**Hand-over after the customer visit**

The customer runs inference and video work in Open Rack v3 halls. They want a half-width compute server node. Two sit side by side in their 2OU tray, and all service is from the cold aisle.

**Must hold**
- one 240 W land-grid processor and twelve DDR5 modules
- two double-width, full-height PCIe cards, up to 312 mm long and 350 W each
- one low-profile PCIe card and one OCP NIC 3.0 card
- four E1.S drives (9.5 mm), each changed alone with power on; their connectors part in 5 mm
- RJ45, VGA and two USB A ports at the front

**The tray (fixed)**
- Room per node: 268 mm wide, 96 mm high, 820 mm from grip to rear connector. The tray's floor ends at the node's front edge.
- 48 V, at most 1,600 W. The blind-mate connector needs up to 200 N and 6 mm of travel.
- A fixed 4 mm pin on each side, 14 mm behind the docked node's front edge and 32 mm above its underside.
- The tray's fans draw air front to rear, 35 °C at the inlet, with a 20 K rise allowed. The processor must stay below 95 °C.

**Handling**
- Node and drives come out without tools. Any release works with one finger, 30 N at most.
- At most 15 kg complete, of which the customer's cards and memory take 6 kg. People will carry it by whatever they can grip at the front.
- Radiated emissions to Class A.

**Business**
- 2,000 a year. A mid-priced product: cost is compared, but reliability comes first.
- Our shop does sheet metal and electronics assembly. It wants one set of bending tools for the chassis, and pays for dedicated tooling only where a part runs to several thousand a year.

**Design reasoning**

**Laying 120 mm brackets in 96 mm of height**

A full-height bracket is 120 mm long and the node may be 96 mm high, so the big cards must lie flat. I see two ways to stack them. All four slots in one pile at one side take 81 mm of height and leave about 141 mm of width beside them. The network card (77 mm) and the ports (69 mm) both have to meet the motherboard at floor level, and together they need 146 mm. So I put two piles of two slots side by side in an upper tier, and everything else at the front goes underneath.

A card's edge connector points to one side only. With both piles the same way up, one riser would stand in the middle and the other at a side wall, each on its own support. I turn the left pile over, so that both edges point to the middle. One riser then sits low and the other high on a single stepped spine, and the bracket faces come to 227.7 mm apart. In a card tray 252 mm wide that leaves about 12 mm a side, enough for a thumbscrew cap of 10.2 mm.

The lower tier is 41.2 mm high. The drives stand upright at a pitch of 12.1 mm; lying flat, four at that pitch would need 45.8 mm. The network card and ports lie along the floor, with two low-profile openings above them. Only the right one has a slot. The left carries a perforated cover of the same shape and admits air.

The processor could go under the cards, but there only 23 mm would be left for fins. Behind them I get 60 mm. The order from front to rear is therefore cards, processor with six memory sockets on each side, then the power board. The pan is 690 mm long, and the node is 740 mm from grip to connector.

**Reaching the cards**

The cards ride on a tray of their own, which slides out forward on two rails after three thumbscrews. The riser cables unplug from above, just behind it. The front cages and the tail support stiffen its 1 mm deck crosswise, and the spine does so lengthwise. The low-profile card sits in a small cage under a 2 mm front tie. With the card tray out, six screws free that cage.

**Getting home against 200 N**

Two ejector levers on the front would need width that the network card and drives already use. Outside the walls there is (268 − 262.7)/2 = 2.65 mm a side. One bail handle in 1.2 mm S355 fits there: its arms stand 1.55 mm proud of the walls, on pivot rivets set flush. Its bar runs below every opening, so drives come out with the handle down.

A fork in each hub takes the tray's pin, 10 mm above the pivot. The bar's front edge is 54 mm ahead of the pivot, so 200 N at the connector asks for about 200 × 10/54 = 37 N at the hand. Lifting the bar 50° moves the node 7.5 mm.

Carried by the bar, a 15 kg node puts 150 N on a span of 265 mm, or 9,900 N·mm. The folded strip alone has a section modulus of about 6 mm³ and would yield. With a 3 mm stiffener welded under it, the modulus is about 53 mm³ and the stress 190 MPa.

A 1 mm leaf of 301 spring steel inside the left wall catches a stud on the arm. The stud reaches 1.5 mm into it, which takes about 8 N to clear. The leaf's full 3.5°, about 2.3 mm at the stud, takes 3 × 190,000 × 0.73 × 2.3/42³ ≈ 13 N.

**Drives**

Each drive is screwed to a moulded carrier with a lever and a catch. At 45° the lever's heel has swung back 7.1 mm. Less 1.5 mm of free travel, it pushes the drive out 5.6 mm. The catch spring, about 7.2 N/mm with 1.2 mm of preload, gives 7 to 14 N at the finger. An upright backplane would shut the rear of the bays, so mine lies flat behind the cage and air passes between its upright sockets. Thin spring leaves on both sides of each carrier bridge the 2.6 mm gaps between drives.

**Current and air**

1,600 W at 48 V is 33.3 A, inside the inlet's 50 A. At 12 V it would be 133 A, so I use two 67 A converters. One feeds the motherboard, which also supplies the big cards' slots with up to 75 W each; the other feeds these cards' own power cables with (700 − 150)/12 ≈ 46 A. The motherboard's 60 A runs through copper busbars of 14 × 2 mm: 3.3 A/mm² at the screw holes, 2.1 elsewhere.

At 35 °C the air needed is 1,600/(1.15 × 1,005 × 20) = 0.069 m³/s. A polycarbonate shroud steers the lower tier's share through the heat sink and along the memory. The sink has a copper base, four heat pipes and 36 fins of 96 × 60 mm, about 0.41 m². At an assumed 30 W/m²K the fins run some 20 K above their air on average, and some 33 K at their roots, being about 60% efficient. Four springs of about 81 N press the sink on the processor with 325 N.

**What the shop makes**

Most chassis parts are 1 mm galvanised steel with a 1 mm inside radius, turret punched and bent, so one set of bending tools serves them. The hems, the handle's 1.8 mm radius and the latch's 4 mm radius need others. Holes stay clear of bends or run right through them. Rivets are flush wherever something slides. Forks, latch, stiffener and backplate have free outlines or thicker sheet and go to the laser.

Dedicated tooling goes where the numbers are: progressive dies for 12,000 slot covers and 16,000 spring leaves a year, moulds for the carrier parts, network rails, caps and buttons, and extrusions for the converter and regulator sinks. The insulating film, at 2,000 a year, gets none: a knife plotter cuts it, at more time per piece than with a steel-rule die. Connectors, converters, regulators, heat pipes, standoffs and screws are bought.

**Order of assembly**

Standoffs and the insulating film go into the bare pan. Network rails, drive cage, front panel, left frame, handle, latch, card rails and rear panel are riveted in next. Labels, buttons, panel board and backplane follow. The motherboard goes in with its backplate already fitted, its ports sliding forward through the panel, and then the power board. After that come the low-profile cage, busbars, processor, sink and shroud. The card tray is built aside and slid in, and the carriers go in last.

**Against the brief**

- Room: met. 265.8 mm over the handle, 93.4 mm high, 740 mm long.
- Mass: met by estimate. About 7.2 kg bare plus 6 kg makes 13.2 kg, to be weighed.
- Contents: met. Each riser has one slot, so a single-width card wastes an opening.
- Power: not shown yet. Processor, big cards, drives and module losses take 240 + 700 + 80 + 74 = 1,094 W of the 1,600 W. Of the motherboard's 60 A (720 W), 494 W is taken, which leaves 226 W for the memory and the two small cards. Their loads must be summed before release; above 310 W the first converter is too small.
- Docking: met, 7.5 mm of travel with about 37 N at the bar.
- Drive travel: met at 5.6 mm. Each carrier comes out alone, but the backplane's hot-plug circuit isn't in the model yet; it must be designed and tried with power on.
- Releases: met, about 13 N for the latch and 14 N for a catch.
- No tools for node and drives: met. The low-profile card pays for this layout, with the card tray out and seven screws, its own included.
- Carrying by the grip: to be tested. The bar holds. With the handle up, its two stop studs share 150 × 53/13.5 ≈ 590 N. With it latched, the latch leaf alone would see roughly 800 MPa edgewise, which is too near its limit to pass on paper. At the front edge of the pan's left wall it would rise 246 × 26² × 100/(6 × 190,000 × 57) ≈ 0.26 mm. The lower ear there therefore ends only 0.1 mm above the leaf, set with a shim at riveting. It holds the leaf down, and mainly the 16 mm ahead of it bend: 800 × 16/42 ≈ 300 MPa. The ear takes about 290 N on some 1.1 mm² of its edge, or 260 MPa, and the lifting test must show whether that dents it. If so, it needs a wider bearing edge. The lifting test must include the card tray's front and knobs, which hands will find too.
- Processor below 95 °C and 20 K rise: to be tested. The six covers have at most 42 cm² of holes, and a card's own bracket replaces them, so the pressure loss must be measured with the tray's fans. There is no lid; whatever lies above the node has to close the air path.
- Class A: to be tested. The leaves cover 17.4 mm of each drive's 33.75 mm height. The top is open, so I must ask the customer whether their tray shields it; if not, the node needs a lid.
- Socket support: to be tested. Only 3 mm is free under the motherboard, so the backplate is 2.5 mm thick and may bow onto the film below it. First its bow under 1,000 N from the load frame and 325 N from the sink must be calculated.
- Cost: not costed. One bending set for most of the chassis and few dies suit 2,000 a year. Will your shop accept the extra tools for hems, handle and latch?

The node can't be released until all the tests above are passed and the open points settled.

design.py (build123d, millimetres) builds the pieces and their assembly, and ends with product, the parts list, where each made piece names the folder of its shop programs. Its other words: bodies: what moves as one, the first standing still; joins: how the copies of a body hold; joints: a tree, each at 0 in the pose drawn; after: joints that move first; holds_by: the pair that keeps a setting, or hand, or load; stops: copies that meet at the end of a range; followers: pushed along until they touch; springs: their two ends; cables: drawn only; order: each copy with the way it comes from, and how far; show: about six seconds of the product at work; stands: false if it is held, hung or bolted down; mounted: what a wall, door or bench holds; comes_out: pulls right out; pushed: stays until it is moved on; part_of: the larger machine; in_place: wound, tied or threaded where it sits; limbs: a latch, tab or flap that bends as part of its piece; yearly: how many are made in a year; spec: the ratings, loads, sizes and flows of such a product; tools: tool points with their payload. Part 1 of 3:

FILE: design.py
"""Half-width 2OU compute node for Open Rack v3. Chassis pieces share one origin: the middle of the pan's lower front edge."""
from contextlib import contextmanager
from math import cos, degrees, radians, sin, tan

from build123d import *

# Sheet and fasteners
T, R = 1, 1  # chassis sheet, inside radius
BEND = T + R
RIVET_D, RIVET_HOLE, RIVET_SINK = 2.5, 2.6, 4
M3, M3_CLEAR, COLLAR_H, M3_SINK = 3, 3.4, 1.1, 6.72
CLINCH_D = CLINCH_HOLE = 4.2  # the hole is 4.22 +0.08 and the head that clinches in it is left off

# Pan
WIDTH, PAN_L, WALL_H = 262.7, 690, 87
HALF = WIDTH / 2
INNER = HALF - T
HEM_R, HEM_Y, HEM_LEG = 0.8, 14, 6
EAR_X, EAR_TOP = 126.4, 76
EARS = [(-1, EAR_X, 28, EAR_TOP), (-1, 127.3, 17.9, 26), (1, EAR_X, 43.4, EAR_TOP)]  # side, reach, bottom, top; the second holds the latch leaf down, 0.1 above it

# Lower tier
SHELF_Z, TIER_Z, FLANGE_Y, USB_TOP = 19.6, 41.2, 14, 16.55
TIE_T, TIE_PEG = 2, (105, 7.5)
PANEL_X, VENT_X, SHELF_X = (-129.3, 79.7), 38, (-51, 33.5)
VENT, VENT_PITCH, VENT_AT = 2.2, 3.35, (42.3, 37)
NIC_X, NIC_W, NIC_SCREW, NIC_RAIL_Y, NIC_RAIL_L = -86.5, 76.6, (-46.6, 9.2), 59, 90  # OCP NIC 3.0, card 76 x 115
NIC_GROOVE, NIC_FUNNEL, NIC_RAIL_HOLES = (3.6, 5.4), (6, 1.2, 8), [(6.5, -35), (6.5, 35)]  # for a card of 1.57 with 2 below it and 11.5 above
NIC_HEX, NIC_PITCH, NIC_AT, NIC_PEG = 4.4, (4.68, 5.4), (-119.9, 9.9), (-126.7, 5.3)
LAN, VGA, USB, USB_PITCH = (-27.6, 9.7), (-0.5, 10.5), (25.4, 9.6), 8.6
BUTTONS, LAMPS = [(38.6, 10.3), (61.6, 10.3)], [(46.2, 14.5), (46.2, 9.4)]
BUTTON_D, BUTTON_PLAY, SWITCH_TRAVEL, LAMP_D, FILM = 4.8, 0.3, 0.25, 2.8, 0.25

# Slot covers: PCIe brackets, 120 and 79.2 x 18.42, slots at 20.32
COVER_T, COVER_W, SLOT_PITCH, TONGUE_W, TONGUE_L = 0.8, 18.42, 20.32, 10.2, 7
FULL_L, LOW_L, COVER_SCREW_Y, FULL_SCREW_Z, LOW_SCREW_Z = 120, 79.2, 5.08, 9.5, -9
HEX, HEX_PITCH = 2.9, (3.24, 3.74)
LOW_X, LOW_Z = (-49.6, 36), 29.2  # where the covers' flanges bear
STRAP_L, STRAP_H, WINDOW_H = 15, 2, 13.6

# Card tray
TRAY_Z, TRAY_HALF, TRAY_L, TRAY_WALL, LIP_Z, TOP_Z = 43.4, 126, 334, 49.7, 47.7, 88.6
DECK = TRAY_Z + T
LEFT_X, LEFT_Y, LEFT_Z = -114.4, 14, (58, 58 + SLOT_PITCH)
RIGHT_X, RIGHT_Y, RIGHT_Z = 113.3, 11.5, (54.9, 54.9 + SLOT_PITCH)
KNOB_X, KNOB_Z, KNOB_MID = 120.4, 53.1, (-8.3, 6.5)
KNOB_D, KNOB_SPAN, KNOB_HEAD, KNOB_REACH, KNOB_TURNS = 10.2, (5.5, 14.5), 7, 4.2, 7
LEDGE_X, RAIL_L, RAIL_TOP, TAB_X, TAB_TOP = 121.5, 520, 58.5, KNOB_X - 2.8, 72
CARD_OFFSET, CARD_REACH, SLOT_Y = 7.1, 112, 89  # a PCIe card's plane, riser face and slot, from its bracket
RISER_L, RISER_H, RISER_Y, RISER_HOLES = 178, 18, 33, [(6, 5), (61, 12.5), (106, 5), (156, 11)]  # a screw at each end of the slot and one beside it
TAIL_Y = 323  # for cards 312 long
SADDLE, SADDLE_W, CABLE_D = (-4, TAIL_Y + 5.5, 60), 9, 4  # the risers' cables are tied down here

# Handle and latch
HANDLE_T, HANDLE_X, HANDLE_Z, HANDLE_DROP = 1.2, 132.9, -1.5, 4.6
HANDLE_R, HANDLE_REACH, HANDLE_BACK, HANDLE_LIFT, STIFFENER_T = 1.8, 40, -20, 50, 3
PIVOT, HUB_R, PIVOT_D, STOP_R, STOP_ANGLE, STOP_D = (14, 22), 15, 5, 13.5, 290, 6.3
PIVOT_HEAD, PIVOT_SHOULDER, PIVOT_SHANK, PIVOT_TAIL = (6.5, 0.75), HANDLE_X - HALF, 3.5, 2.35  # countersunk flush in the hub
HUB_HOLE = (PIVOT_D + 0.3, PIVOT_HEAD[0] + 0.3)
FORK = [(-2.2, 7.7, 1), (2.2, 7.7, 1), (2.2, 10.6), (1.2, 13), (6, 18.5), (-13.5, 18.5), (-2.2, 9)]  # from the pivot; takes the tray's pin of 4, which stands 10 above it
STUD, LATCH_ROOT, LATCH_END, LATCH_Z, LATCH_KNEE, LATCH_TOP, LATCH_PUSH = (-16, 10), 22, 118, (9, 17.8), 33, 39.5, 3.5

# Drive bays: E1.S, 33.75 x 118.75 x 9.5
DRIVE_H, DRIVE_L, DRIVE_T, DRIVE_Y, DRIVE_Z = 33.75, 118.75, 9.5, 12, 4.3
BAY_PITCH, CAGE_L, FLOOR_T, FLOOR_Z = 12.1, 122, 0.8, 4.2
BAYS = [INNER - T - BAY_PITCH * (3.5 - i) for i in range(4)]
CAGE_X = BAYS[0] - BAY_PITCH / 2
DIVIDERS, DIVIDER_Y, HOME_STOP = [x + BAY_PITCH / 2 for x in BAYS[:3]], {"floor": (22, 92), "roof": (32, 92)}, (12, 3, 1.8)
TAB_END, CARRIER_END, SOCKET_Y, SOCKET_L = DRIVE_Y + 6.5, DRIVE_Y - 0.2, DRIVE_Y + DRIVE_L - 7.25, 23.5
FLOOR_TABS, DRIVE_MID = (48, 76), DRIVE_Z + DRIVE_H / 2
DRIVE_HOLES = [(DRIVE_Y + 3.2, DRIVE_MID + s * 13.7) for s in (-1, 1)]
FACE_Y, LEVER_W, LEVER_T, CHEEK_X, WEB, DRAFT = -8.3, 9, 1.5, 3, 1.6, 0.6
LEVER_PIN, CATCH_PIN, PIN_D, LEVER_OPEN, CATCH_PUSH = (3.4, 12), (-3.2, 33), 1.5, 45, 18
CLAW, CLAW_PLAY, HEEL, NOSE_R = (3.3, 2), 0.3, (-1.5, 4), 6  # the lever's claw and heel straddle the cage's lip
ARM_TIP, CATCH_HEEL = (6.5, -2), (2, 5.9)  # from their pins
RIB_Y = CATCH_PIN[0] + CATCH_HEEL[0] * cos(radians(CATCH_PUSH)) + CATCH_HEEL[1] * sin(radians(CATCH_PUSH))  # stops the pressed catch
RIB_Z = LEVER_PIN[1] + ARM_TIP[0] * sin(radians(LEVER_OPEN)) + ARM_TIP[1] * cos(radians(LEVER_OPEN))  # stops the open lever
SPRING_Z, SPRING_Y, LEAF_T, LEAF_Z = 36.5, (-7.1, -0.6), 0.15, 22.2
STAKES, STAKE_D, STAKE_HEAD = [(0.85, -3.8), (0.85, 3.8)], 1.2, (2, 0.45)  # hold a shield leaf, from its middle
WIRE, COIL_R, COIL_TURNS, COIL_PITCH, LEGS, LEG_LEAN = 0.35, 1.15, 4, 0.37, (11.5, 6.5), (55, 20)  # lever spring
COIL_ANGLE = 360 * COIL_TURNS + 180 - sum(LEG_LEAN)

# Boards and cooling
PCB, MAIN_T, MAIN_Z = 1.6, 2, 4
MAIN_TOP = MAIN_Z + MAIN_T
MAIN_HALF, MAIN_END, POWER_HALF, POWER_Y = 121, 545, 116, (564, 676)
RISER_FEET, CAGE_TAB_X = [(-31, 32), (-31, 147)], -22
CPU_Y, SOCKET_H, SINK_Z, PLATE_T, SHROUD_T = 436, 3.5, 14.5, 2.5, 1
FRAME, FRAME_HOLES = (101, 60, 1.5), [(x, y) for x in (-46, 46) for y in (-24, 24)]  # the socket's load frame, screwed to the backplate
MAIN_HOLES = RISER_FEET + [(6, 31), (60, 32), (60, 147), (-112, 147), (-112, 240), (0, 250), (93, 256)] + [
    (s * x, y) for s in (-1, 1) for x, y in ((90, 330), (47, CPU_Y - 54), (47, CPU_Y + 54), (106, CPU_Y - 36), (106, CPU_Y + 36), (30, 536), (112, 536))]
INLET_HOLES = [(-30, 668), (30, 668)]
POWER_HOLES = INLET_HOLES + [(s * x, y) for s in (-1, 1) for x, y in ((30, 571), (92, 571), (110, 632), (92, 668))]
SINK_W, SINK_L, SINK_T, FIN_L, FIN_H, FIN_T, FIN_PITCH, FINS = 92, 118, 5.5, 96, 60, 0.4, 2.6, 36
SINK_HOLES = [(x, y) for x in (-34, 34) for y in (-54, 54)]
PIPE_X, PIPE_W, PIPE_H, PIPE_L = (-21, -7, 7, 21), 8, 3, 110
GROOVE = (PIPE_L + 1, PIPE_W + 0.1)
SINK_R, SINK_HOLE, SINK_POST, SHOULDER_L = 3, 4.6, 16, 12
SINK_SEAT = MAIN_Z - PLATE_T + SINK_POST
SINK_SPRING = SINK_SEAT + SHOULDER_L - SINK_Z - SINK_T
CATCH_COIL, SINK_COIL = (3, 0.5, SPRING_Y[1] - SPRING_Y[0]), (7, 1.2, SINK_SPRING)  # outside, wire, fitted length
DIMMS = [(s * (56 + 7.8 * i), CPU_Y) for s in (-1, 1) for i in range(6)]
BUS_X, BUS_Y, BUS_W, BUS_T, TERMINAL_H, WASHER_T, LOCK_T = (-10, 10), (534, 574), 14, 2, 8, 0.8, 0.9
CONVERTERS, CONVERTER = [(-58, 618), (58, 618)], (37, 58, 8)
REGULATORS, CONVERTER_SINK_H, REGULATOR_SINK_H = [(-21, CPU_Y - 92), (21, CPU_Y - 92)], 42, 20
INLET_Y, INLET_HALF, INLET_H, INLET_EAR, INLET_SIGNAL_X, NIC_EDGE = 660, 36, 15, 3, -19.5, 116
LEG_Y = 14.5  # where the front ports' shells are soldered through the board
PANEL_BOARD_Y, PANEL_POSTS = 8, [(53.8, 9), (53.8, 17)]
BACKPLANE_X, BACKPLANE_Y, BACKPLANE_HOLES = (70.5, 129), (SOCKET_Y + 1, 203), [(75.5, 130), (117, 160), (75.5, 198), (117, 198)]
LOW_RISER_X, LOW_RISER_HOLES = LOW_X[1] - (CARD_REACH - FULL_L + LOW_L), [(42.5, 25), (137, 25)]
LOW_SLOT_Y, EDGE_L, EDGE_KEY, EDGE_Z = T + SLOT_Y, 84.3, (12.15, 1.9, 8.4), MAIN_TOP + 3.3  # PCIe x16 card edge
PLUGS = {"panel": (50, 48), "drive power": (108, 272), "drive data": [(80, 240), (106, 240)], "control": (-104, 521),  # on the motherboard
         "riser data": [(-68, TRAY_L + 14), (68, TRAY_L + 14)], "riser power": [(-108, TRAY_L + 13), (108, TRAY_L + 13)]}  # behind the card tray, open from above
BACKPLANE_PLUGS, CONTROL_PLUG = {"drive power": (113, 173), "drive data": [(86, 190), (111, 190)]}, (-100, 600)
PANEL_PLUG, RISER_PLUGS, RISER_SLOT = (54, 26.4), [(130.5, -11), (RISER_L - 12.4, -9)], (SLOT_Y - RISER_Y, -5)

SUB = Mode.SUBTRACT
UP, DOWN, LEFT, RIGHT, FRONT, REAR = (0, 0, 1), (0, 0, -1), (-1, 0, 0), (1, 0, 0), (0, -1, 0), (0, 1, 0)
ON, UNDER = (Align.CENTER, Align.CENTER, Align.MIN), (Align.CENTER, Align.CENTER, Align.MAX)


def seat(x, y, z, way, along=None):
    return Plane((x, y, z), x_dir=along, z_dir=way).location


def wall_seat(side, y, z):
    return seat(side * HALF, y, z, (side, 0, 0))


# Rivets, by the face of the flush head
PANEL_RIVETS = [seat(x, 8, 0, DOWN) for x in (-108, -65, -10, 11, 46, 72)]
NIC_RIVETS = {s: [seat(NIC_X + s * (NIC_W / 2 - 6.5), NIC_RAIL_Y + y, 0, DOWN) for y in (-35, 35)] for s in (-1, 1)}
CAGE_RIVETS = [seat(74.5, y, 0, DOWN) for y in (24, 110)] + [wall_seat(1, y, z) for y, z in ((36, 30), (110, 30), (110, 12))]
LATCH_RIVETS = [wall_seat(-1, y, sum(LATCH_Z) / 2) for y in (LATCH_ROOT + 4, LATCH_END - 5)]
FRAME_RIVETS = [wall_seat(-1, 9, z) for z in (28.5, 35.5)]
RAIL_RIVETS = {s: [wall_seat(s, 9, 65)] + [wall_seat(s, y, 53) for y in (20, 140, 260, 380, 505)] for s in (-1, 1)}
REAR_RIVETS = [seat(x, PAN_L - 7.5, 0, DOWN) for x in (-100, -40, 40, 100)] + [wall_seat(s, PAN_L - 7.5, z) for s in (-1, 1) for z in (12, 34)]
PAN_RIVETS = PANEL_RIVETS + NIC_RIVETS[-1] + NIC_RIVETS[1] + CAGE_RIVETS + LATCH_RIVETS + FRAME_RIVETS + RAIL_RIVETS[-1] + RAIL_RIVETS[1] + REAR_RIVETS
LEFT_RIVETS = [seat(x, 7, TRAY_Z, DOWN) for x in (-103, -62, -21)]
RIGHT_RIVETS = [seat(x, 6.3, TRAY_Z, DOWN) for x in (10, 56, 102)]
SPINE_RIVETS = [seat(8.5, y, TRAY_Z, DOWN) for y in range(55, 296, 60)]
TAIL_RIVETS = [seat(x, TAIL_Y - 6.5, TRAY_Z, DOWN) for x in (-100, 0, 100)]
TRAY_RIVETS = LEFT_RIVETS + RIGHT_RIVETS + SPINE_RIVETS + TAIL_RIVETS
# The tie, the right frame and the riser bracket are riveted into one cage, which lifts out with its card
TIE_RIVETS = [seat(x, y, TIER_Z + TIE_T, UP) for x, y in ((4, 9), (26, 9), (-35.5, 10.5), (-27, 10.5))]
TIE_SCREWS = [seat(x, 8.5, TIER_Z + TIE_T, UP) for x in (-116, -62, 48, 70)]
TIE_COLLARS = [s * Pos(0, 0, -TIE_T - T) * Rot(180, 0, 0) for s in TIE_SCREWS]

# Clinch standoffs, by their flush end
FLOOR_HOLES = MAIN_HOLES + POWER_HOLES + BACKPLANE_HOLES
FLOOR_POSTS = [seat(x, y, 0, UP) for x, y in FLOOR_HOLES]
STOP_STUDS = [wall_seat(s, PIVOT[0] + STOP_R * cos(radians(STOP_ANGLE)), PIVOT[1] + STOP_R * sin(radians(STOP_ANGLE))) for s in (-1, 1)]
HUB_SEATS = [seat(s * HANDLE_X, *PIVOT, (s, 0, 0)) for s in (-1, 1)]
GUIDE_POSTS = {s: [seat(s * INNER, y, TRAY_Z + 6, (-s, 0, 0)) for y in (32, 170, 315)] for s in (-1, 1)}
KEEPER_POSTS = {s: [seat(s * INNER, y, TRAY_WALL + CLINCH_D / 2 + 0.5, (-s, 0, 0)) for y in (45, 155, 300)] for s in (-1, 1)}
RISERS = [seat(LEFT_X + CARD_REACH + PCB, LEFT_Y + T + RISER_Y, LEFT_Z[0] - CARD_OFFSET - 5, LEFT, REAR),
          seat(RIGHT_X - CARD_REACH - PCB, RIGHT_Y + T + RISER_Y, RIGHT_Z[1] + CARD_OFFSET + 5, RIGHT, REAR)]
SPINE_POSTS = [riser * Pos(u, -v, -4) for riser in RISERS for u, v in RISER_HOLES]
BRACKET_POSTS = [seat(LOW_RISER_X - PCB - 6, y, z, RIGHT) for y, z in LOW_RISER_HOLES]
KNOBS = [seat(-KNOB_X, 0, KNOB_Z, FRONT), seat(KNOB_X, 0, KNOB_Z, FRONT), seat(*KNOB_MID, DECK, UP)]
FULL_COVERS = [Pos(LEFT_X, LEFT_Y + T, z) * Rot(0, 180, 0) for z in LEFT_Z] + [Pos(RIGHT_X, RIGHT_Y + T, z) for z in RIGHT_Z]
COVER_SEATS = [cover * seat(0, -COVER_SCREW_Y, FULL_SCREW_Z, RIGHT) for cover in FULL_COVERS]
NIC_SEAT = seat(NIC_SCREW[0], 0, NIC_SCREW[1], FRONT)  # takes the blank's screw or a card's M3 thumb screw
LOW_SEATS = [seat(x, T - COVER_SCREW_Y, LOW_Z + LOW_SCREW_Z, RIGHT) for x in LOW_X]


# Features. A sketch across X reads (y, z), across Y (x, z), across Z (x, y).
@contextmanager
def feature(axis, start, end, mode=Mode.ADD, taper=0):
    plane, way = {"X": (Plane.YZ, RIGHT), "Y": (Plane.XZ, REAR), "Z": (Plane.XY, UP)}[axis]
    with BuildSketch(plane.offset(-start if axis == "Y" else start)) as sketch:
        yield
    extrude(sketch.sketch, abs(end - start), dir=Vector(way) * (1 if end > start else -1), taper=taper, mode=mode)


def outline(*corners, mode=Mode.ADD):
    """A closed sketch; a corner's third number is its radius."""
    points, ends = [Vector(c[:2]) for c in corners], []
    for corner, before, at, after in zip(corners, points[-1:] + points, points, points[1:] + points):
        enter, leave = (at - before).normalized(), (after - at).normalized()
        leg = corner[2] * tan(radians(enter.get_angle(leave)) / 2) if len(corner) > 2 else 0
        ends.append((at - enter * leg, at + leave * leg, enter))
    with BuildLine() as line:
        for (a, b, enter), (c, *_) in zip(ends, ends[1:] + ends):
            if a != b:
                TangentArc(a, b, tangent=enter)
            if b != c:
                Line(b, c)
    make_face(line.edges(), mode=mode)


def area(u0, u1, v0, v1, r=0, mode=Mode.ADD):
    with Locations(((u0 + u1) / 2, (v0 + v1) / 2)):
        RectangleRounded(abs(u1 - u0), abs(v1 - v0), r, mode=mode) if r else Rectangle(abs(u1 - u0), abs(v1 - v0), mode=mode)


def circles(points, d, mode=Mode.ADD):
    with Locations(*points):
        Circle(d / 2, mode=mode)


def squares(first, pitch, count, w, h=None):
    with Locations(*[(first[0] + i * pitch[0], first[1] + j * pitch[1]) for i in range(count[0]) for j in range(count[1])]):
        Rectangle(w, h or w)


def hexagons(first, pitch, columns, rows, across):
    """Staggered columns, of rows[0] and rows[1] holes in turn."""
    with Locations(*[(first[0] + i * pitch[0], first[1] + (j - (rows[i % 2] - 1) / 2) * pitch[1]) for i in range(columns) for j in range(rows[i % 2])]):
        RegularPolygon(across / 2, 6, major_radius=False)


def block(x, y, z, mode=Mode.ADD):
    with feature("Z", *z, mode):
        area(*x, *y)


def fold(axis, start, end, *points, t=T, r=R):
    """A bent strip. The points follow one face, and the metal lies on the inner side of the first bend."""
    ways = [(Vector(b) - Vector(a)).normalized() for a, b in zip(points, points[1:])]
    turns = [u.cross(v).Z > 0 for u, v in zip(ways, ways[1:])]
    radii = [(0, 0), *[(r + t, r) if turn == turns[0] else (r, r + t) for turn in turns], (0, 0)]
    across = [(u + v).cross(Vector(DOWN if turns[0] else UP)) * t / (1 + u.dot(v)) for u, v in zip(ways[:1] + ways, ways + ways[-1:])]
    with feature(axis, start, end):
        outline(*[(*p, near) for p, (near, _) in zip(points, radii)], *[(p[0] + n.X, p[1] + n.Y, far) for p, n, (_, far) in zip(points, across, radii)][::-1])


def hem(axis, start, end, centre, angle, t=T):
    """Half a turn that bulges toward the angle."""
    with feature(axis, start, end):
        with Locations(Pos(*centre) * Rot(0, 0, angle)):
            Circle(HEM_R + t)
            Circle(HEM_R, mode=SUB)
            Rectangle(5, 5, align=(Align.MAX, Align.CENTER), mode=SUB)


def holes(seats, d, depth=3.2):
    with Locations(*seats):
        Hole(d / 2, depth)


def countersinks(seats, hole=RIVET_HOLE, sink=RIVET_SINK):
    with Locations(*seats):
        CounterSinkHole(hole / 2, sink / 2, TIE_T, 90)


def collars(seats, t=T):
    """Extruded and tapped M3. In 1 mm sheet the thread is four pitches long."""
    with Locations(*seats):
        Cylinder((M3 + t) / 2, COLLAR_H, align=ON)
        Hole(M3 / 2, t + 0.5)


def pegs(seats, d, h=0.6):
    """Half sheared."""
    with Locations(*seats):
        Cylinder(d / 2, h, align=ON)
    with Locations(*[s * Pos(0, 0, -T) for s in seats]):
        Cylinder(d / 2, h, align=ON, mode=SUB)


def bridges(seats, length, w, h, t=T):
    ramp = [(-length / 2, 0), (h - length / 2, h), (length / 2 - h, h), (length / 2, 0)]
    with BuildPart(mode=Mode.PRIVATE) as strap, feature("Y", -w / 2, w / 2):
        outline(*ramp, *[(x, z - t) for x, z in ramp[::-1]])
    with Locations(*seats):
        Box(length, w, t, align=UNDER, mode=SUB)
        add(strap.part)


def turned(*profile, mode=Mode.ADD):
    with BuildSketch(Plane.XZ) as sketch:
        outline(*profile)
    revolve(sketch.sketch, Axis.Z, mode=mode)


def cross_recess(top, size):
    with feature("Z", top, top - 0.45 * size, SUB):
        Rectangle(size, 0.22 * size)
        Rectangle(0.22 * size, size)
        RegularPolygon(0.33 * size, 4)


def vga_opening(play=0):
    x, z = VGA
    area(x - 8.9 - play, x + 8.9 + play, z - 4.9 - play, z + 4.9 + play, 0.5)
    with Locations(VGA):
        SlotOverall(31 + 2 * play, 6.2 + 2 * play)

# Chassis
def make_pan():
    hem_z = WALL_H - HEM_R - T
    with BuildPart() as pan:
        fold("Y", 0, PAN_L, (-HALF, hem_z), (-HALF, 0), (HALF, 0), (HALF, hem_z))
        with feature("X", -HALF, HALF, SUB):
            outline((0, EAR_TOP), (HEM_Y, EAR_TOP), (HEM_Y, WALL_H), (0, WALL_H))
        for s in (-1, 1):
            hem("Y", HEM_Y, PAN_L, (s * (INNER - HEM_R), hem_z), 90)
            block((s * (INNER - 2 * HEM_R), s * (INNER - 2 * HEM_R - T)), (HEM_Y, PAN_L), (hem_z - HEM_LEG, hem_z))
        for s, reach, low, high in EARS:
            fold("Z", low, high, (s * HALF, 1), (s * HALF, -BEND), (s * reach, -BEND))
        countersinks(PAN_RIVETS)
        holes(FLOOR_POSTS + STOP_STUDS, CLINCH_HOLE)
        holes([wall_seat(s, *PIVOT) for s in (-1, 1)], PIVOT_SHANK + 0.1)
    return pan.part

def make_front_panel():
    (left, right), nic = PANEL_X, (NIC_X - NIC_W / 2, NIC_X + NIC_W / 2)
    with BuildPart() as panel:
        fold("X", left, right, (FLANGE_Y - 1, T), (0, T), (0, 8.3))
        fold("X", *SHELF_X, (0, 8), (0, SHELF_Z), (FLANGE_Y - 2, SHELF_Z))
        fold("X", VENT_X, right, (0, 8), (0, TIER_Z), (FLANGE_Y, TIER_Z))
        block((SHELF_X[1], VENT_X), (0, T), (8, 15.9))
        block((-127.6, nic[0]), (0, T), (8, SHELF_Z - 0.2))
        with feature("Y", 0, BEND + 0.5, SUB):
            outline((nic[0], 0), (nic[1], 0), (nic[1], 6.6), (SHELF_X[0], 6.6), (SHELF_X[0], SHELF_Z), (nic[0], SHELF_Z))
            area(LAN[0] - 9.2, LAN[0] + 9.2, 0, LAN[1] + 6.1)
            area(USB[0] - 6.9, USB[0] + 6.9, 0, USB_TOP)
            vga_opening(0.1)
            circles([NIC_PEG], 1.8)
            circles(BUTTONS, BUTTON_D + 0.4)
            circles(LAMPS, LAMP_D - 0.1)
            circles(PANEL_POSTS, CLINCH_HOLE)
            squares(VENT_AT, (VENT_PITCH, -VENT_PITCH), (8, 5), VENT)
            squares((VENT_AT[0] + 8 * VENT_PITCH, VENT_AT[1]), (VENT_PITCH, -VENT_PITCH), (3, 10), VENT)
            squares((VENT_AT[0] + 8 * VENT_PITCH, 2.5), (VENT_PITCH, 0), (3, 1), VENT, 4.2)
            squares((VENT_AT[0], TIER_Z), (VENT_PITCH, 0), (11, 1), VENT, 2 * BEND)
        collars([NIC_SEAT * Pos(0, 0, -T) * Rot(180, 0, 0), *TIE_COLLARS[2:]])
        holes(PANEL_RIVETS, RIVET_HOLE)
    return panel.part


def make_low_frame(slot):
    """Frame of a low-profile opening: 0 left, 1 right."""
    x, low, high = LOW_X[slot], SHELF_Z + 0.1, TIER_Z - BEND
    start = LOW_X[0] + COVER_T + 0.1 + BEND if slot else BEND - INNER + 0.5
    with BuildPart() as frame:
        fold("X", start, x - BEND - 1.2, (0, low), (0, TIER_Z), (FLANGE_Y, TIER_Z))
        fold("Z", low, high, (x - 10, T), (x, T), (x, -4))
        with feature("X", x - T, x):
            area(-10, -R, 15.9, TIER_Z - 0.2, 2)
            area(-4, -R, 15.9, TIER_Z - 0.2)
        if slot:  # this tab keeps the left cover on its peg
            fold("Z", 26.5, 37, (start + 1, T), (start - BEND, T), (start - BEND, -4))
            block((start, CAGE_TAB_X + 0.5), (5.5, FLANGE_Y), (TIER_Z - T, TIER_Z), SUB)
            holes([KNOBS[2]], 5.6, 5)
            holes(TIE_RIVETS[:2], RIVET_HOLE)
            collars([LOW_SEATS[slot] * Pos(0, 0, -T) * Rot(180, 0, 0)])
        else:
            block((BEND - INNER, start), (4, FLANGE_Y), (TIER_Z - T, TIER_Z))
            fold("Y", 4, FLANGE_Y, (start + 1, TIER_Z), (-INNER, TIER_Z), (-INNER, 25))
            pegs([LOW_SEATS[slot]], 3.3)  # the node has one low-profile slot; this opening has none
            collars(TIE_COLLARS[:2])
            holes(FRAME_RIVETS, RIVET_HOLE)
        with feature("Y", -R, BEND + 0.5, SUB):
            area(x - 67.3, x, LOW_Z - WINDOW_H / 2, LOW_Z + WINDOW_H / 2)
            squares((x - 7.7, TIER_Z), (-4.25, 0), (17, 1), 2.8, 2 * BEND + 0.2)
        bridges([seat(x - LOW_L + 3.9, T, LOW_Z, REAR, UP)], STRAP_L, (4, 5)[slot], STRAP_H)
    return frame.part


def make_cover(length, screw_z, columns, rows, first):
    """Slot cover. Origin: the flange's bearing face, the outer face, the middle of the width."""
    s, tip, half, neck = (1 if screw_z > 0 else -1), COVER_T - length, COVER_W / 2, TONGUE_W / 2
    shoulder = tip + TONGUE_L + half - neck
    with BuildPart() as cover:
        with feature("Y", 0, COVER_T):
            outline((tip + 1.5, -neck), (tip + TONGUE_L, -neck), (shoulder, -half), (-7.5, -half), (-4.8, -6.5), (-2, -6.5), (-2, 6.5), (-4.8, 6.5), (-7.5, half),
                    (shoulder, half), (tip + TONGUE_L, neck), (tip + 1.5, neck), (tip, neck - 1.5), (tip, 1.5 - neck))
        with feature("Y", 0, COVER_T, SUB):
            hexagons((first, 0), HEX_PITCH, columns, rows, HEX)
        fold("Z", -6.5, 6.5, (-3, COVER_T), (COVER_T, COVER_T), (COVER_T, -3), t=COVER_T, r=COVER_T)
        with feature("X", 0, COVER_T):
            outline((-1.6, -6.5 * s), (-10.4, -6.5 * s, 1.5), (-10.4, 12.3 * s, 1.5), (-1.6, 12.3 * s, 1))
            circles([(-COVER_SCREW_Y, screw_z)], 3.5, SUB)
    return cover.part


def make_full_cover():
    return make_cover(FULL_L, FULL_SCREW_Z, 31, (3, 4), -103.1)


def make_low_cover():
    return make_cover(LOW_L, LOW_SCREW_Z, 20, (3, 4), -66.4)


def make_nic_blank():
    (x, z), low, high, left, right = NIC_SCREW, 2.2, SHELF_Z - 0.1, -123.7, -51.3
    with BuildPart() as blank:
        with feature("Y", -T, 0):
            outline((left, low), (x, low), (x, z + 5.4), (right, z + 5.4), (right, high - 3), (left, high - 3), (left, 7.7), (-128.8, 7.7, 1.5), (-128.8, 2.8, 1.5), (left, 2.8))
            with Locations((x - 1, (low + z + 5.4) / 2)):
                Circle((z + 5.4 - low) / 2)
            circles([NIC_SCREW], M3_CLEAR, SUB)
        fold("X", left, right, (-T, high - 4), (-T, high), (5, high))
        with feature("Y", -T, 0, SUB):
            hexagons(NIC_AT, NIC_PITCH, 14, (2, 3), NIC_HEX)
            area(left, right, NIC_AT[1] - 5.2, NIC_AT[1] + 5.2, mode=Mode.INTERSECT)
        pegs([seat(NIC_PEG[0], 0, NIC_PEG[1], REAR)], 1.6)
    return blank.part


def nic_groove():
    (run, low, high), end = NIC_FUNNEL, NIC_RAIL_L / 2
    half = [(end - run, NIC_GROOVE[0]), (end, low), (end, high), (end - run, NIC_GROOVE[1])]
    outline(*half, *[(-y, z) for y, z in half[::-1]])


def make_nic_rail():  # a funnel at each end, so that one piece serves both sides
    end = NIC_RAIL_L / 2
    with BuildPart() as rail:
        with feature("Z", 0, 8.8, taper=DRAFT):
            area(-1.5, 2, -end, end)
        block((0, 11), (-end, end), (0, T))
        with feature("X", 0, 2, SUB):
            nic_groove()
        holes(NIC_RAIL_HOLES, RIVET_HOLE)
    return rail.part


def make_front_tie():
    with BuildPart() as tie:
        with feature("Z", TIER_Z, TIER_Z + TIE_T):
            area(0.6 - TAB_X, TAB_X - 0.6, 0, FLANGE_Y + 1, 1)
            area(-TRAY_HALF, TRAY_HALF, 3.6, FLANGE_Y + 1, 1)  # the ends pass behind the rails' tabs
            circles([TIE_PEG], M3_CLEAR, SUB)
        collars([seat(*KNOB_MID, TIER_Z, DOWN)], TIE_T)
        countersinks(TIE_RIVETS)
        countersinks(TIE_SCREWS, 3.8, M3_SINK)
    return tie.part


def make_rear_panel():
    top, edge = 42, INNER - BEND - 1
    with BuildPart() as panel:
        fold("X", -edge, edge, (PAN_L - 13, T), (PAN_L, T), (PAN_L, top))
        fold("Z", 5, top, (-INNER, PAN_L - 13), (-INNER, PAN_L), (INNER, PAN_L), (INNER, PAN_L - 13))
        with feature("Y", PAN_L - T, PAN_L, SUB):
            area(-INLET_HALF - 0.5, INLET_HALF + 0.5, MAIN_TOP - 0.5, MAIN_TOP + INLET_H + 0.5)
            for s in (-1, 1):
                squares((s * 42, 8.4), (s * 5.7, 5.7), (15, 6), 4.5)
        holes(REAR_RIVETS, RIVET_HOLE)
    return panel.part


def make_rail(side):  # carries the card tray
    with BuildPart() as rail:
        fold("Y", FLANGE_Y + 2, RAIL_L, (side * LEDGE_X, TRAY_Z - T), (side * INNER, TRAY_Z - T), (side * INNER, RAIL_TOP))
        fold("Z", TRAY_WALL + 0.5, TAB_TOP, (side * INNER, 26), (side * INNER, T), (side * TAB_X, T))
        collars([seat(side * KNOB_X, 2 * T, KNOB_Z, REAR)])
        holes(RAIL_RIVETS[side], RIVET_HOLE)
        holes(GUIDE_POSTS[side] + KEEPER_POSTS[side], CLINCH_HOLE, T)
    return rail.part


def make_handle():
    t, r, (py, pz), low = HANDLE_T, HANDLE_R, PIVOT, HANDLE_Z
    front, back, slack = r + t - HANDLE_REACH, HANDLE_BACK, degrees(0.2 / STOP_R)
    with BuildPart() as handle:
        fold("Y", front, back, (-HANDLE_X, 2), (-HANDLE_X, low), (HANDLE_X, low), (HANDLE_X, 2), t=t, r=r)
        fold("X", -129, 129, (back, low + t), (-HANDLE_REACH, low + t), (-HANDLE_REACH, -HANDLE_DROP), t=t, r=r)
        for s in (-1, 1):
            with feature("X", s * (HANDLE_X - t), s * HANDLE_X):
                outline((front, low + r + t), (back, low + r + t), (py + 2, pz - HUB_R + 0.2), (py, pz + 3), (0, pz + 3), (front, 5, 3))
                circles([PIVOT], 2 * HUB_R)
                outline(*[(py + y, pz + z, *radius) for y, z, *radius in FORK], mode=SUB)
                with BuildLine(mode=Mode.PRIVATE) as swing:
                    CenterArc(PIVOT, STOP_R, STOP_ANGLE + slack, HANDLE_LIFT - 2 * slack)
                SlotArc(swing.wire(), STOP_D + 0.4, mode=SUB)
        countersinks(HUB_SEATS, *HUB_HOLE)
        holes([seat(-HANDLE_X, *STUD, LEFT)], CLINCH_HOLE)
    return handle.part


def make_stiffener():  # under the handle's bar, behind its lip
    with BuildPart() as stiffener, feature("Z", HANDLE_Z - STIFFENER_T, HANDLE_Z):
        area(-128, 128, HANDLE_R + HANDLE_T - HANDLE_REACH, HANDLE_BACK, 2)
    return stiffener.part


def make_pivot_rivet(set_over=True):
    """Origin: the shoulder, on the wall's outer face."""
    (d, h), r, top = PIVOT_HEAD, PIVOT_SHANK / 2, PIVOT_SHOULDER
    tail = [(r, -T), (2.6, -T), (2.6, -T - 0.6), (0, -T - 0.6)] if set_over else [(r, -PIVOT_TAIL), (0, -PIVOT_TAIL)]
    with BuildPart() as rivet:
        turned((0, top), (d / 2, top), (PIVOT_D / 2, top - h), (PIVOT_D / 2, 0), (r, 0), *tail)
    return rivet.part


def make_latch():
    (low, high), (y, z), end = LATCH_Z, STUD, LATCH_END
    with BuildPart() as latch:
        with feature("X", -INNER, T - INNER):
            outline((end, low, 2), (end, high, 2), (y + 5, high, 3), (y + 5, 31), (y - 6, 31), (y - 6, z - 5.5, 3), (y + 5, z - 5.5, 2), (y + 9, low, 3))
            circles([STUD], CLINCH_D + 2, SUB)  # the stud drops in just before the handle meets its stop
        fold("Y", y - 6, y + 5, (-INNER, 30), (-INNER, LATCH_KNEE), (-125.5, LATCH_TOP), r=4 * T)  # the stud rests on this slope and keeps the handle up
        holes(LATCH_RIVETS, RIVET_HOLE)
    return latch.part


# Card tray
def make_card_tray():
    inner, floor, nose, end = {-1: LEFT_X + T, 1: RIGHT_X - T}, (BEND - TRAY_HALF, TRAY_HALF - BEND), HEM_R + T, TRAY_L - 8
    with BuildPart() as tray:
        fold("X", -TRAY_HALF, TRAY_HALF, (FLANGE_Y, TRAY_Z), (0, TRAY_Z), (0, LIP_Z))
        block(floor, (FLANGE_Y, TRAY_L - nose), (TRAY_Z, DECK))
        fold("Y", 18, end, (-TRAY_HALF, TRAY_WALL), (-TRAY_HALF, TRAY_Z), (TRAY_HALF, TRAY_Z), (TRAY_HALF, TRAY_WALL))
        with feature("X", -TRAY_HALF, TRAY_HALF, SUB):  # the sloped walls and the hem lead the tray in, and the hem guards the cables
            outline((end - 5, TRAY_WALL), (end, TRAY_WALL - 2), (end, TRAY_WALL))
        hem("X", *floor, (TRAY_L - nose, TRAY_Z + nose), 0)
        block(floor, (TRAY_L - nose - HEM_LEG + 1, TRAY_L - nose), (TRAY_Z + 2 * nose - T, TRAY_Z + 2 * nose))
        for s, x in inner.items():
            with feature("Y", 0, T):
                outline((x + s * BEND, LIP_Z), (s * TRAY_HALF, LIP_Z), (s * TRAY_HALF, TOP_Z - 0.3, 1.5), (x + s * BEND, TOP_Z - 0.3))
            fold("Z", TRAY_WALL, TOP_Z - 0.3, (x + s * 4, 0), (x, 0), (x, 4.2))
        with feature("Y", 0, T, SUB):
            squares((-122.3, 82.9), (3.33, -3.33), (2, 8), VENT)
            squares((116.6, 79), (0, -3.83), (1, 6), 2.5)
        with Locations(seat(119.4, 0, 84.6, FRONT)):
            CounterSinkHole(1.5, 2.2, TIE_T, 90)
        block((61, 66.6), (0, BEND + 0.5), (TRAY_Z, DECK + 1.2), SUB)
        holes(KNOBS, CLINCH_HOLE, T)
        countersinks(TRAY_RIVETS)
    return tray.part


def make_right_cage():
    y, left, half = RIGHT_Y, -0.8, WINDOW_H / 2
    with BuildPart() as cage:
        fold("X", left + 3.2, RIGHT_X - 3.2, (2.5, DECK), (y + T, DECK), (y + T, 60))
        fold("X", left + 3.2, RIGHT_X - 3.2, (y, 59), (y, TOP_Z), (y + 9, TOP_Z))
        fold("Z", DECK + BEND, TOP_Z - BEND, (left, 4.4), (left, y + T), (RIGHT_X, y + T), (RIGHT_X, 4.4))
        for x in (left, RIGHT_X - T):
            block((x, x + T), (4.4, y - R), (80, TOP_Z - 0.3))
        with feature("Y", y - R, y + BEND + 0.5, SUB):
            for z in RIGHT_Z:
                outline((left, z - half), (108.5, z - half), (110.2, z - 5.1), (110.2, z + 5.1), (108.5, z + half), (left, z + half))  # closed before the right bend
            squares((5.9, sum(RIGHT_Z) / 2), (3.77, 0), (28, 1), 2.3)
            squares((5.9, TOP_Z), (3.77, 0), (27, 1), 2.3, 8)
        collars([s * Pos(0, 0, -T) * Rot(180, 0, 0) for s in COVER_SEATS[2:]])
        holes(RIGHT_RIVETS, RIVET_HOLE)
    return cage.part


def make_left_cage():
    y, right, half, pitch = LEFT_Y, 4.5, WINDOW_H / 2, 3.27
    with BuildPart() as cage:
        fold("X", LEFT_X + 3.2, -14, (2.5, DECK), (y + T, DECK), (y + T, 60))
        fold("X", LEFT_X + 3.2, -2.5, (y + T, 59), (y + T, TOP_Z + 0.2), (5, TOP_Z + 0.2))
        fold("Z", DECK + BEND, TOP_Z + 0.2 - BEND, (LEFT_X, 4.6), (LEFT_X, y + T), (right, y + T))
        block((LEFT_X, LEFT_X + T), (4.6, y - R), (DECK + 0.6, 50))
        with feature("Y", y - R, y + T, SUB):
            for z in LEFT_Z:
                outline((LEFT_X, z - 5.3), (-107.5, z - 5.3), (-106, z - half), (-9.2, z - half, 1.5), (-9.2, z + half, 1.5), (-106, z + half), (-107.5, z + 5.3), (LEFT_X, z + 5.3))
            squares((-110.3, sum(LEFT_Z) / 2), (pitch, 0), (32, 1), VENT)
            squares((-5.6, 83.2), (0, -pitch), (1, 8), VENT)
        with feature("Y", y - R - 0.5, y + T, SUB):
            squares((-108.8, DECK), (pitch, 0), (29, 1), VENT, 8.6)
        bridges([seat(-0.8, y + T, z, REAR, UP) for z in LEFT_Z], STRAP_L, 3, STRAP_H)
        collars([s * Pos(0, 0, -T) * Rot(180, 0, 0) for s in COVER_SEATS[:2]])
        holes(LEFT_RIVETS, RIVET_HOLE)
    return cage.part


def make_spine():  # carries both risers and stiffens the tray
    lower, upper, step, end = SPINE_POSTS[0].position.X, SPINE_POSTS[-1].position.X, 66.5, TAIL_Y - 13
    with BuildPart() as spine:
        fold("Y", 42, end, (13, DECK), (lower - T, DECK), (lower - T, step - 3), (upper, step + 3), (upper, 87.5))
        with feature("X", upper - 1, lower, SUB):
            area(LEFT_Y + RISER_Y + RISER_L, end, SADDLE[2] - 2, TOP_Z)
        holes(SPINE_POSTS, CLINCH_HOLE, T)
        holes(SPINE_RIVETS, RIVET_HOLE)
    return spine.part

def make_tail_support():  # a card slides in from the side, on a ledge and under a finger
    half, top, (x, y, z), w = 116.5, 88, SADDLE, SADDLE_W / 2
    with BuildPart() as support:
        fold("X", -half, half, (TAIL_Y - 12, DECK), (TAIL_Y + T, DECK), (TAIL_Y + T, top))
        with feature("Y", TAIL_Y, TAIL_Y + T, SUB):
            for s, card in ((-1, LEFT_Z[0] - CARD_OFFSET), (1, RIGHT_Z[1] + CARD_OFFSET)):
                outline((s * 12, card - 1.3), (s * half, card - 1.3), (s * half, top), (s * 28, top), (s * 28, card + 2.8), (s * 25, card + 1.3), (s * 12, card + 1.3))
            area(12, half - 6, 49.5, 75, 3)
            area(-28, x + w + 2.5, z - 3, top)
        fold("X", x - w, x + w, (TAIL_Y, z - 4), (TAIL_Y, z), (y + 2, z))
        block((x - w - 1.5, x + w + 1.5), (y + 2, y + 5), (z - T, z))
        holes(TAIL_RIVETS, RIVET_HOLE)
    return support.part


def make_knob_cap():
    low, high = KNOB_SPAN
    with BuildPart() as cap:
        turned((KNOB_HEAD / 2, low), (KNOB_D / 2, low), (KNOB_D / 2 - 0.15, high, 0.6), (KNOB_HEAD / 2, high))
        with feature("Z", high, low + 3, SUB, DRAFT):
            with PolarLocations(KNOB_D / 2 + 0.05, 36):
                Circle(0.35)
    return cap.part

# Drive cage and carriers; a carrier's origin is the middle of its bay
def make_drive_cage():  # open at the rear
    left, (stop_l, _, _) = CAGE_X - T, HOME_STOP
    with BuildPart() as cage:
        fold("Y", 0, CAGE_L, (left, T + BEND), (left, TIER_Z), (INNER, TIER_Z), (INNER, 2.1))
        fold("Y", FLANGE_Y + 1, CAGE_L - 6, (70, T), (CAGE_X, T), (CAGE_X, 10))
        with feature("X", left - 1.5, INNER, SUB):
            squares((FLOOR_TABS[0], 0), (FLOOR_TABS[1] - FLOOR_TABS[0], 0), (2, 1), 8.3, 2 * FLOOR_Z + 0.2)
        bridges([seat(x, y, TIER_Z - T, DOWN, REAR) for x in DIVIDERS for y in DIVIDER_Y["roof"]], 24, 2, 4)
        # A carrier's top rib stops on these; upside down, its drive can't pass them
        bridges([seat(x, CARRIER_END - 0.8 + stop_l / 2, TIER_Z - T, DOWN, REAR) for x in BAYS], *HOME_STOP)
        pegs([seat(*TIE_PEG, TIER_Z, UP)], M3)
        holes([wall_seat(1, *PIVOT)], 7)
        holes(CAGE_RIVETS, RIVET_HOLE)
    return cage.part


def make_cage_floor():
    t, nose, end, x = FLOOR_T, HEM_R + FLOOR_T, CAGE_L - 3, (CAGE_X + 0.15, INNER - T - 0.15)
    with BuildPart() as floor:
        with feature("Z", FLOOR_Z - t, FLOOR_Z):
            area(*x, nose, end)
            squares((sum(x) / 2, FLOOR_TABS[0]), (0, FLOOR_TABS[1] - FLOOR_TABS[0]), (1, 2), x[1] - x[0] + 2, 8)
        for y, leg, angle in ((nose, 6, 180), (end, -6, 0)):
            hem("X", *x, (y, FLOOR_Z - nose), angle, t)
            block(x, (y, y + leg), (T, T + t))
        with feature("Z", FLOOR_Z - t, FLOOR_Z, SUB):  # for the levers' claws
            squares((BAYS[0], CLAW[0] - CLAW_PLAY + 2.1), (BAY_PITCH, 0), (4, 1), DRIVE_T, 4.2)
        with feature("Z", T, FLOOR_Z - nose, SUB):
            squares((BAYS[0] + 2, 0), (BAY_PITCH / 2, 0), (7, 1), t, 16)
        bridges([seat(x, y, FLOOR_Z, UP, REAR) for x in DIVIDERS for y in DIVIDER_Y["floor"]], 24, 2, 2.4, t)
    return floor.part


def make_carrier(staked=True):  # behind lever and catch
    (ly, lz), (cy, cz), half, end = LEVER_PIN, CATCH_PIN, DRIVE_T / 2, CARRIER_END
    stakes, (head, high) = [(y, LEAF_Z + z) for y, z in STAKES], STAKE_HEAD
    with BuildPart() as body:
        with feature("X", -WEB / 2, WEB / 2):
            outline((ly - 1, DRIVE_Z), (TAB_END - 0.2, DRIVE_Z), (TAB_END - 0.2, 38), (end, 38), (end, 39.2), (RIB_Y, 39.2), (SPRING_Y[1], 38), (SPRING_Y[1], cz + 1.2), (cy, cz + 1.2), (cy, lz + 3))
            area(SPRING_Y[1] - 1.5, 0, SPRING_Z - 0.5, SPRING_Z + 0.5)  # seats the catch's spring
            circles(DRIVE_HOLES, 2.3, SUB)
        for s in (-1, 1):
            with feature("X", 0, s * half, taper=DRAFT):
                area(RIB_Y, end, 37.5, 39.2)
                area(cy + 2, end, 29.4, 30.8)
                area(ly + 3.1, end, RIB_Z, RIB_Z + 1.4)
                circles(stakes, 2.4)
            with feature("X", 0, s * (CHEEK_X - 0.25)):
                area(ly, end, DRIVE_Z, DRIVE_Z + 1.4)
                circles([CATCH_PIN] + [LEVER_PIN] * (s < 0), 3.7)
            with feature("X", s * half, s * (half + LEAF_T)):
                circles(stakes, STAKE_D)
            with feature("X", s * (half + LEAF_T), s * (half + LEAF_T + (high if staked else high * (head / STAKE_D) ** 2))):
                circles(stakes, head if staked else STAKE_D)
        holes([seat(0, *pin, RIGHT) for pin in (LEVER_PIN, CATCH_PIN)], PIN_D - 0.01, 4)
    return body.part


def cheeks(start, end, outer):
    """Trims what stands behind a face to two drafted cheeks."""
    lean = (end - start) * sin(radians(DRAFT))
    with feature("Z", 0, 40, Mode.INTERSECT):
        for s in (-1, 1):
            outline((s * CHEEK_X, FACE_Y), (s * outer, FACE_Y), (s * outer, start), (s * (outer - lean), end), (s * (CHEEK_X + lean), end), (s * CHEEK_X, start))


LEVER_NOTCH = [HEEL, (HEEL[0], HEEL[1] + LEVER_T), (CLAW[0] - 1, HEEL[1] + LEVER_T), (CLAW[0], FLOOR_Z), CLAW]


def make_lever():
    """Shutting it, the claws draw the drive in by 6; opening it, the heel pushes it out by 5.6."""
    (y, z), back, half, top = LEVER_PIN, FACE_Y + LEVER_T, LEVER_W / 2, 32.1
    tip, nose, lean = (y + ARM_TIP[0], z + ARM_TIP[1]), (FACE_Y, HEEL[1] + 0.3, NOSE_R), sin(radians(DRAFT))
    with BuildPart() as lever:
        with feature("X", -half, half):
            outline((FACE_Y, 28.5), nose, *LEVER_NOTCH, (CLAW[0] + 0.9, CLAW[1] + 0.1), tip, (y + 1, z + 3), (-3, 16.5), (-4.3, 27.5), (back, 28.5))
        cheeks(back, tip[0], half)
        with feature("X", -half, half):
            outline((FACE_Y, top, 0.4), nose, *LEVER_NOTCH[:2], (back, nose[1] + LEVER_T, NOSE_R - LEVER_T), (back, top))
        with feature("Z", 0, top, SUB):  # the heel has the cheeks' draft
            for s in (-1, 1):
                outline((s * half, back), (s * half, tip[0]), (s * (half - lean * (tip[0] - back)), tip[0]))
        with feature("X", 0.2 - CHEEK_X, CHEEK_X - 0.2):  # the tongue and its ramp
            outline((back, 29.5), (-5.7, 30.2), (-5.7, 32.3), (-6.7, 33.3), (-7, 33.3), (-7, 30))
        with feature("Y", FACE_Y, FACE_Y + 0.4, SUB):
            area(-2.8, 2.8, 12.6, 30.6, 0.6)
        with feature("Y", FACE_Y, back, SUB):
            for window in (20.1, 24, 27.9):
                area(-1.95, 1.95, window - 1.45, window + 1.45, 0.5)
            circles([(-1.35, 15.7), (1.35, 15.7)], 1.7)
        holes([seat(0, *LEVER_PIN, RIGHT)], PIN_D + 0.2, 5)
    return lever.part


def make_catch():
    (y, z), back, half, low, top = CATCH_PIN, SPRING_Y[0], DRIVE_T / 2, 32.6, 39
    heel = y + CATCH_HEEL[0]
    with BuildPart() as catch:
        with feature("X", -half, half):
            outline((FACE_Y, low), (-5.6, low - 0.1), (-5.3, 30), (heel, 30.1), (heel, z + CATCH_HEEL[1]), (back, top), (FACE_Y, top))
        cheeks(back, heel, half)
        block((-half, half), (FACE_Y, back), (low, top))
        fillet(catch.edges().filter_by(Axis.X).group_by(Axis.Y)[0].sort_by(Axis.Z)[-1], 0.6)
        with feature("Y", back, back + 1.2):
            circles([(0, SPRING_Z)], 1.6)
        with feature("Y", FACE_Y, FACE_Y - 0.2):  # grip ribs
            for i in range(3):
                with Locations((0, 37.5 - 1.65 * i)):
                    SlotOverall(3.4 + 0.4 * i, 0.7)
        holes([seat(0, *CATCH_PIN, RIGHT)], PIN_D + 0.2, 5)
    return catch.part


def make_shield_leaf():
    """Origin: the carrier's side, at the middle of the leaf's height."""
    rise = (BAY_PITCH - DRIVE_T) / 2 - LEAF_T + 0.01  # as pressed by its neighbour; free, the arch is half as high again
    with BuildPart() as leaf:
        fold("Z", -8.7, 8.7, (0, -0.8), (0, 2.5), (rise, 11.5), (0.02, TAB_END + 2), t=LEAF_T, r=1)
        with feature("X", -1, 2, SUB):
            squares((12, -5.7), (0, 3.8), (1, 4), 20, 1.8)
            circles(STAKES, STAKE_D + 0.1)
    return leaf.part


def make_lever_spring():
    """Origin: on the pin, at the first coil. One leg lies on the lever, the other on the carrier's rib."""
    high = COIL_PITCH * COIL_ANGLE / 360
    with BuildPart() as spring:
        with feature("Z", -WIRE / 2 - 0.02, high + WIRE / 2 + 0.02):
            Circle(COIL_R + WIRE / 2 + 0.02)
            Circle(COIL_R - WIRE / 2 - 0.02, mode=SUB)
        for s, z, lean, leg in zip((-1, 1), (0, high), LEG_LEAN, LEGS):
            with Locations(Rot(0, 0, -s * lean) * seat(s * COIL_R, 0, z, REAR)):
                Cylinder(WIRE / 2, leg, align=ON)
    return spring.part


def make_coil(outer, wire, length):
    with BuildPart() as coil, feature("Z", 0, length):
        Circle(outer / 2)
        Circle(outer / 2 - wire, mode=SUB)
    return coil.part


# Front controls and films
def make_button():
    """Origin: the flange's face, behind the panel; z points out."""
    r = BUTTON_D / 2
    with BuildPart() as button:
        turned((0, 2.3), (r, 2.3, 0.6), (r, 0), (r + 0.8, 0), (r + 0.8, -1.1), (r, -1.1), (r, BUTTON_PLAY - 2.7), (1.2, BUTTON_PLAY - 2.7), (1.15, 1), (0, 1))
    return button.part


def make_port_label():
    with BuildPart() as label:
        with feature("Y", -FILM, 0):
            area(-40.8, 34.2, 2.2, 18.5, 0.5)
        with feature("Y", -FILM, 0, SUB):
            area(LAN[0] - 9.1, LAN[0] + 9.1, LAN[1] - 6, LAN[1] + 6, 0.5)
            vga_opening()
            area(USB[0] - 6.6, USB[0] + 6.6, USB[1] + USB_PITCH / 2 - 2.9, USB[1] + USB_PITCH / 2 + 2.9, 0.5)
            area(USB[0] - 6.6, USB[0] + 6.6, 0, USB[1] - USB_PITCH / 2 + 2.9, 0.5)
    return label.part


def make_panel_label():
    with BuildPart() as label, feature("Y", -FILM, 0):
        outline((34.6, 5.2, 1), (67, 5.2, 1), (67, 21, 1), (42, 21, 1), (42, 14.1, 1), (34.6, 14.1, 1))
        circles(BUTTONS, BUTTON_D + 0.6, SUB)
        circles(LAMPS, LAMP_D + 0.6, SUB)
    return label.part


def make_insulator():
    with BuildPart() as film, feature("Z", T, T + FILM):
        area(-MAIN_HALF - 4, MAIN_HALF + 4, 138, POWER_Y[1], 3)
        circles([p for p in FLOOR_HOLES if p[1] > 138], 7, SUB)
    return film.part


def make_shroud():  # parts the tiers and shuts the ways beside the memory; the cards' air and power cables pass over it
    t, front, rear, skirt, fins = SHROUD_T, CPU_Y - 72, CPU_Y + 75, LEDGE_X - 1, (FINS - 1) * FIN_PITCH / 2 + 1
    with BuildPart() as shroud:
        fold("X", -skirt, skirt, (front, MAIN_TOP + 2), (front, TRAY_Z + t), (rear, TRAY_Z + t), (rear, TRAY_Z + 10), t=t, r=3)
        block((-TRAY_HALF, TRAY_HALF), (front + 6, rear - 6), (TRAY_Z, TRAY_Z + t))
        block((-100, 100), (front, front + t), (0, TRAY_Z - 7), SUB)
        block((-fins, fins), (CPU_Y - FIN_L / 2 - 0.8, CPU_Y + FIN_L / 2 + 0.8), (TRAY_Z, TRAY_Z + t), SUB)
    return shroud.part


# Cooling and power; origins on the processor's axis
def make_backplate():
    with BuildPart() as plate, feature("Z", 0, PLATE_T):
        RectangleRounded(84, 124, 5)
        RectangleRounded(FRAME[0] + 4, FRAME[1], 5)
        circles(SINK_HOLES + FRAME_HOLES, CLINCH_HOLE, SUB)
    return plate.part


def make_sink_base():
    with BuildPart() as base:
        with feature("Z", 0, SINK_T):
            RectangleRounded(SINK_W, SINK_L, SINK_R)
            circles(SINK_HOLES, SINK_HOLE, SUB)
        with feature("Z", SINK_T, SINK_T - PIPE_H, SUB), Locations(*[(x, 0) for x in PIPE_X]):
            SlotOverall(*GROOVE, rotation=90)
    return base.part


def make_fins():
    """Zipper fins, stacked along z."""
    with BuildPart() as fins:
        with feature("X", -FIN_L / 2, FIN_L / 2):
            area(0, FIN_H, 0, FINS * FIN_PITCH - FIN_PITCH + FIN_T)
        with feature("X", -FIN_L / 2, FIN_L / 2, SUB):
            squares((FIN_H / 2, (FIN_PITCH + FIN_T) / 2), (0, FIN_PITCH), (1, FINS - 1), FIN_H - 2 * FIN_T, FIN_PITCH - FIN_T)
    return fins.part


def make_module_sink(high):
    (w, length, _), fin, fins = CONVERTER, 1.5, 7
    with BuildPart() as sink, feature("Y", -length / 2, length / 2):
        area(-w / 2, w / 2, 0, 3)
        squares(((fin - w) / 2, high / 2), ((w - fin) / (fins - 1), 0), (fins, 1), fin, high)
    return sink.part
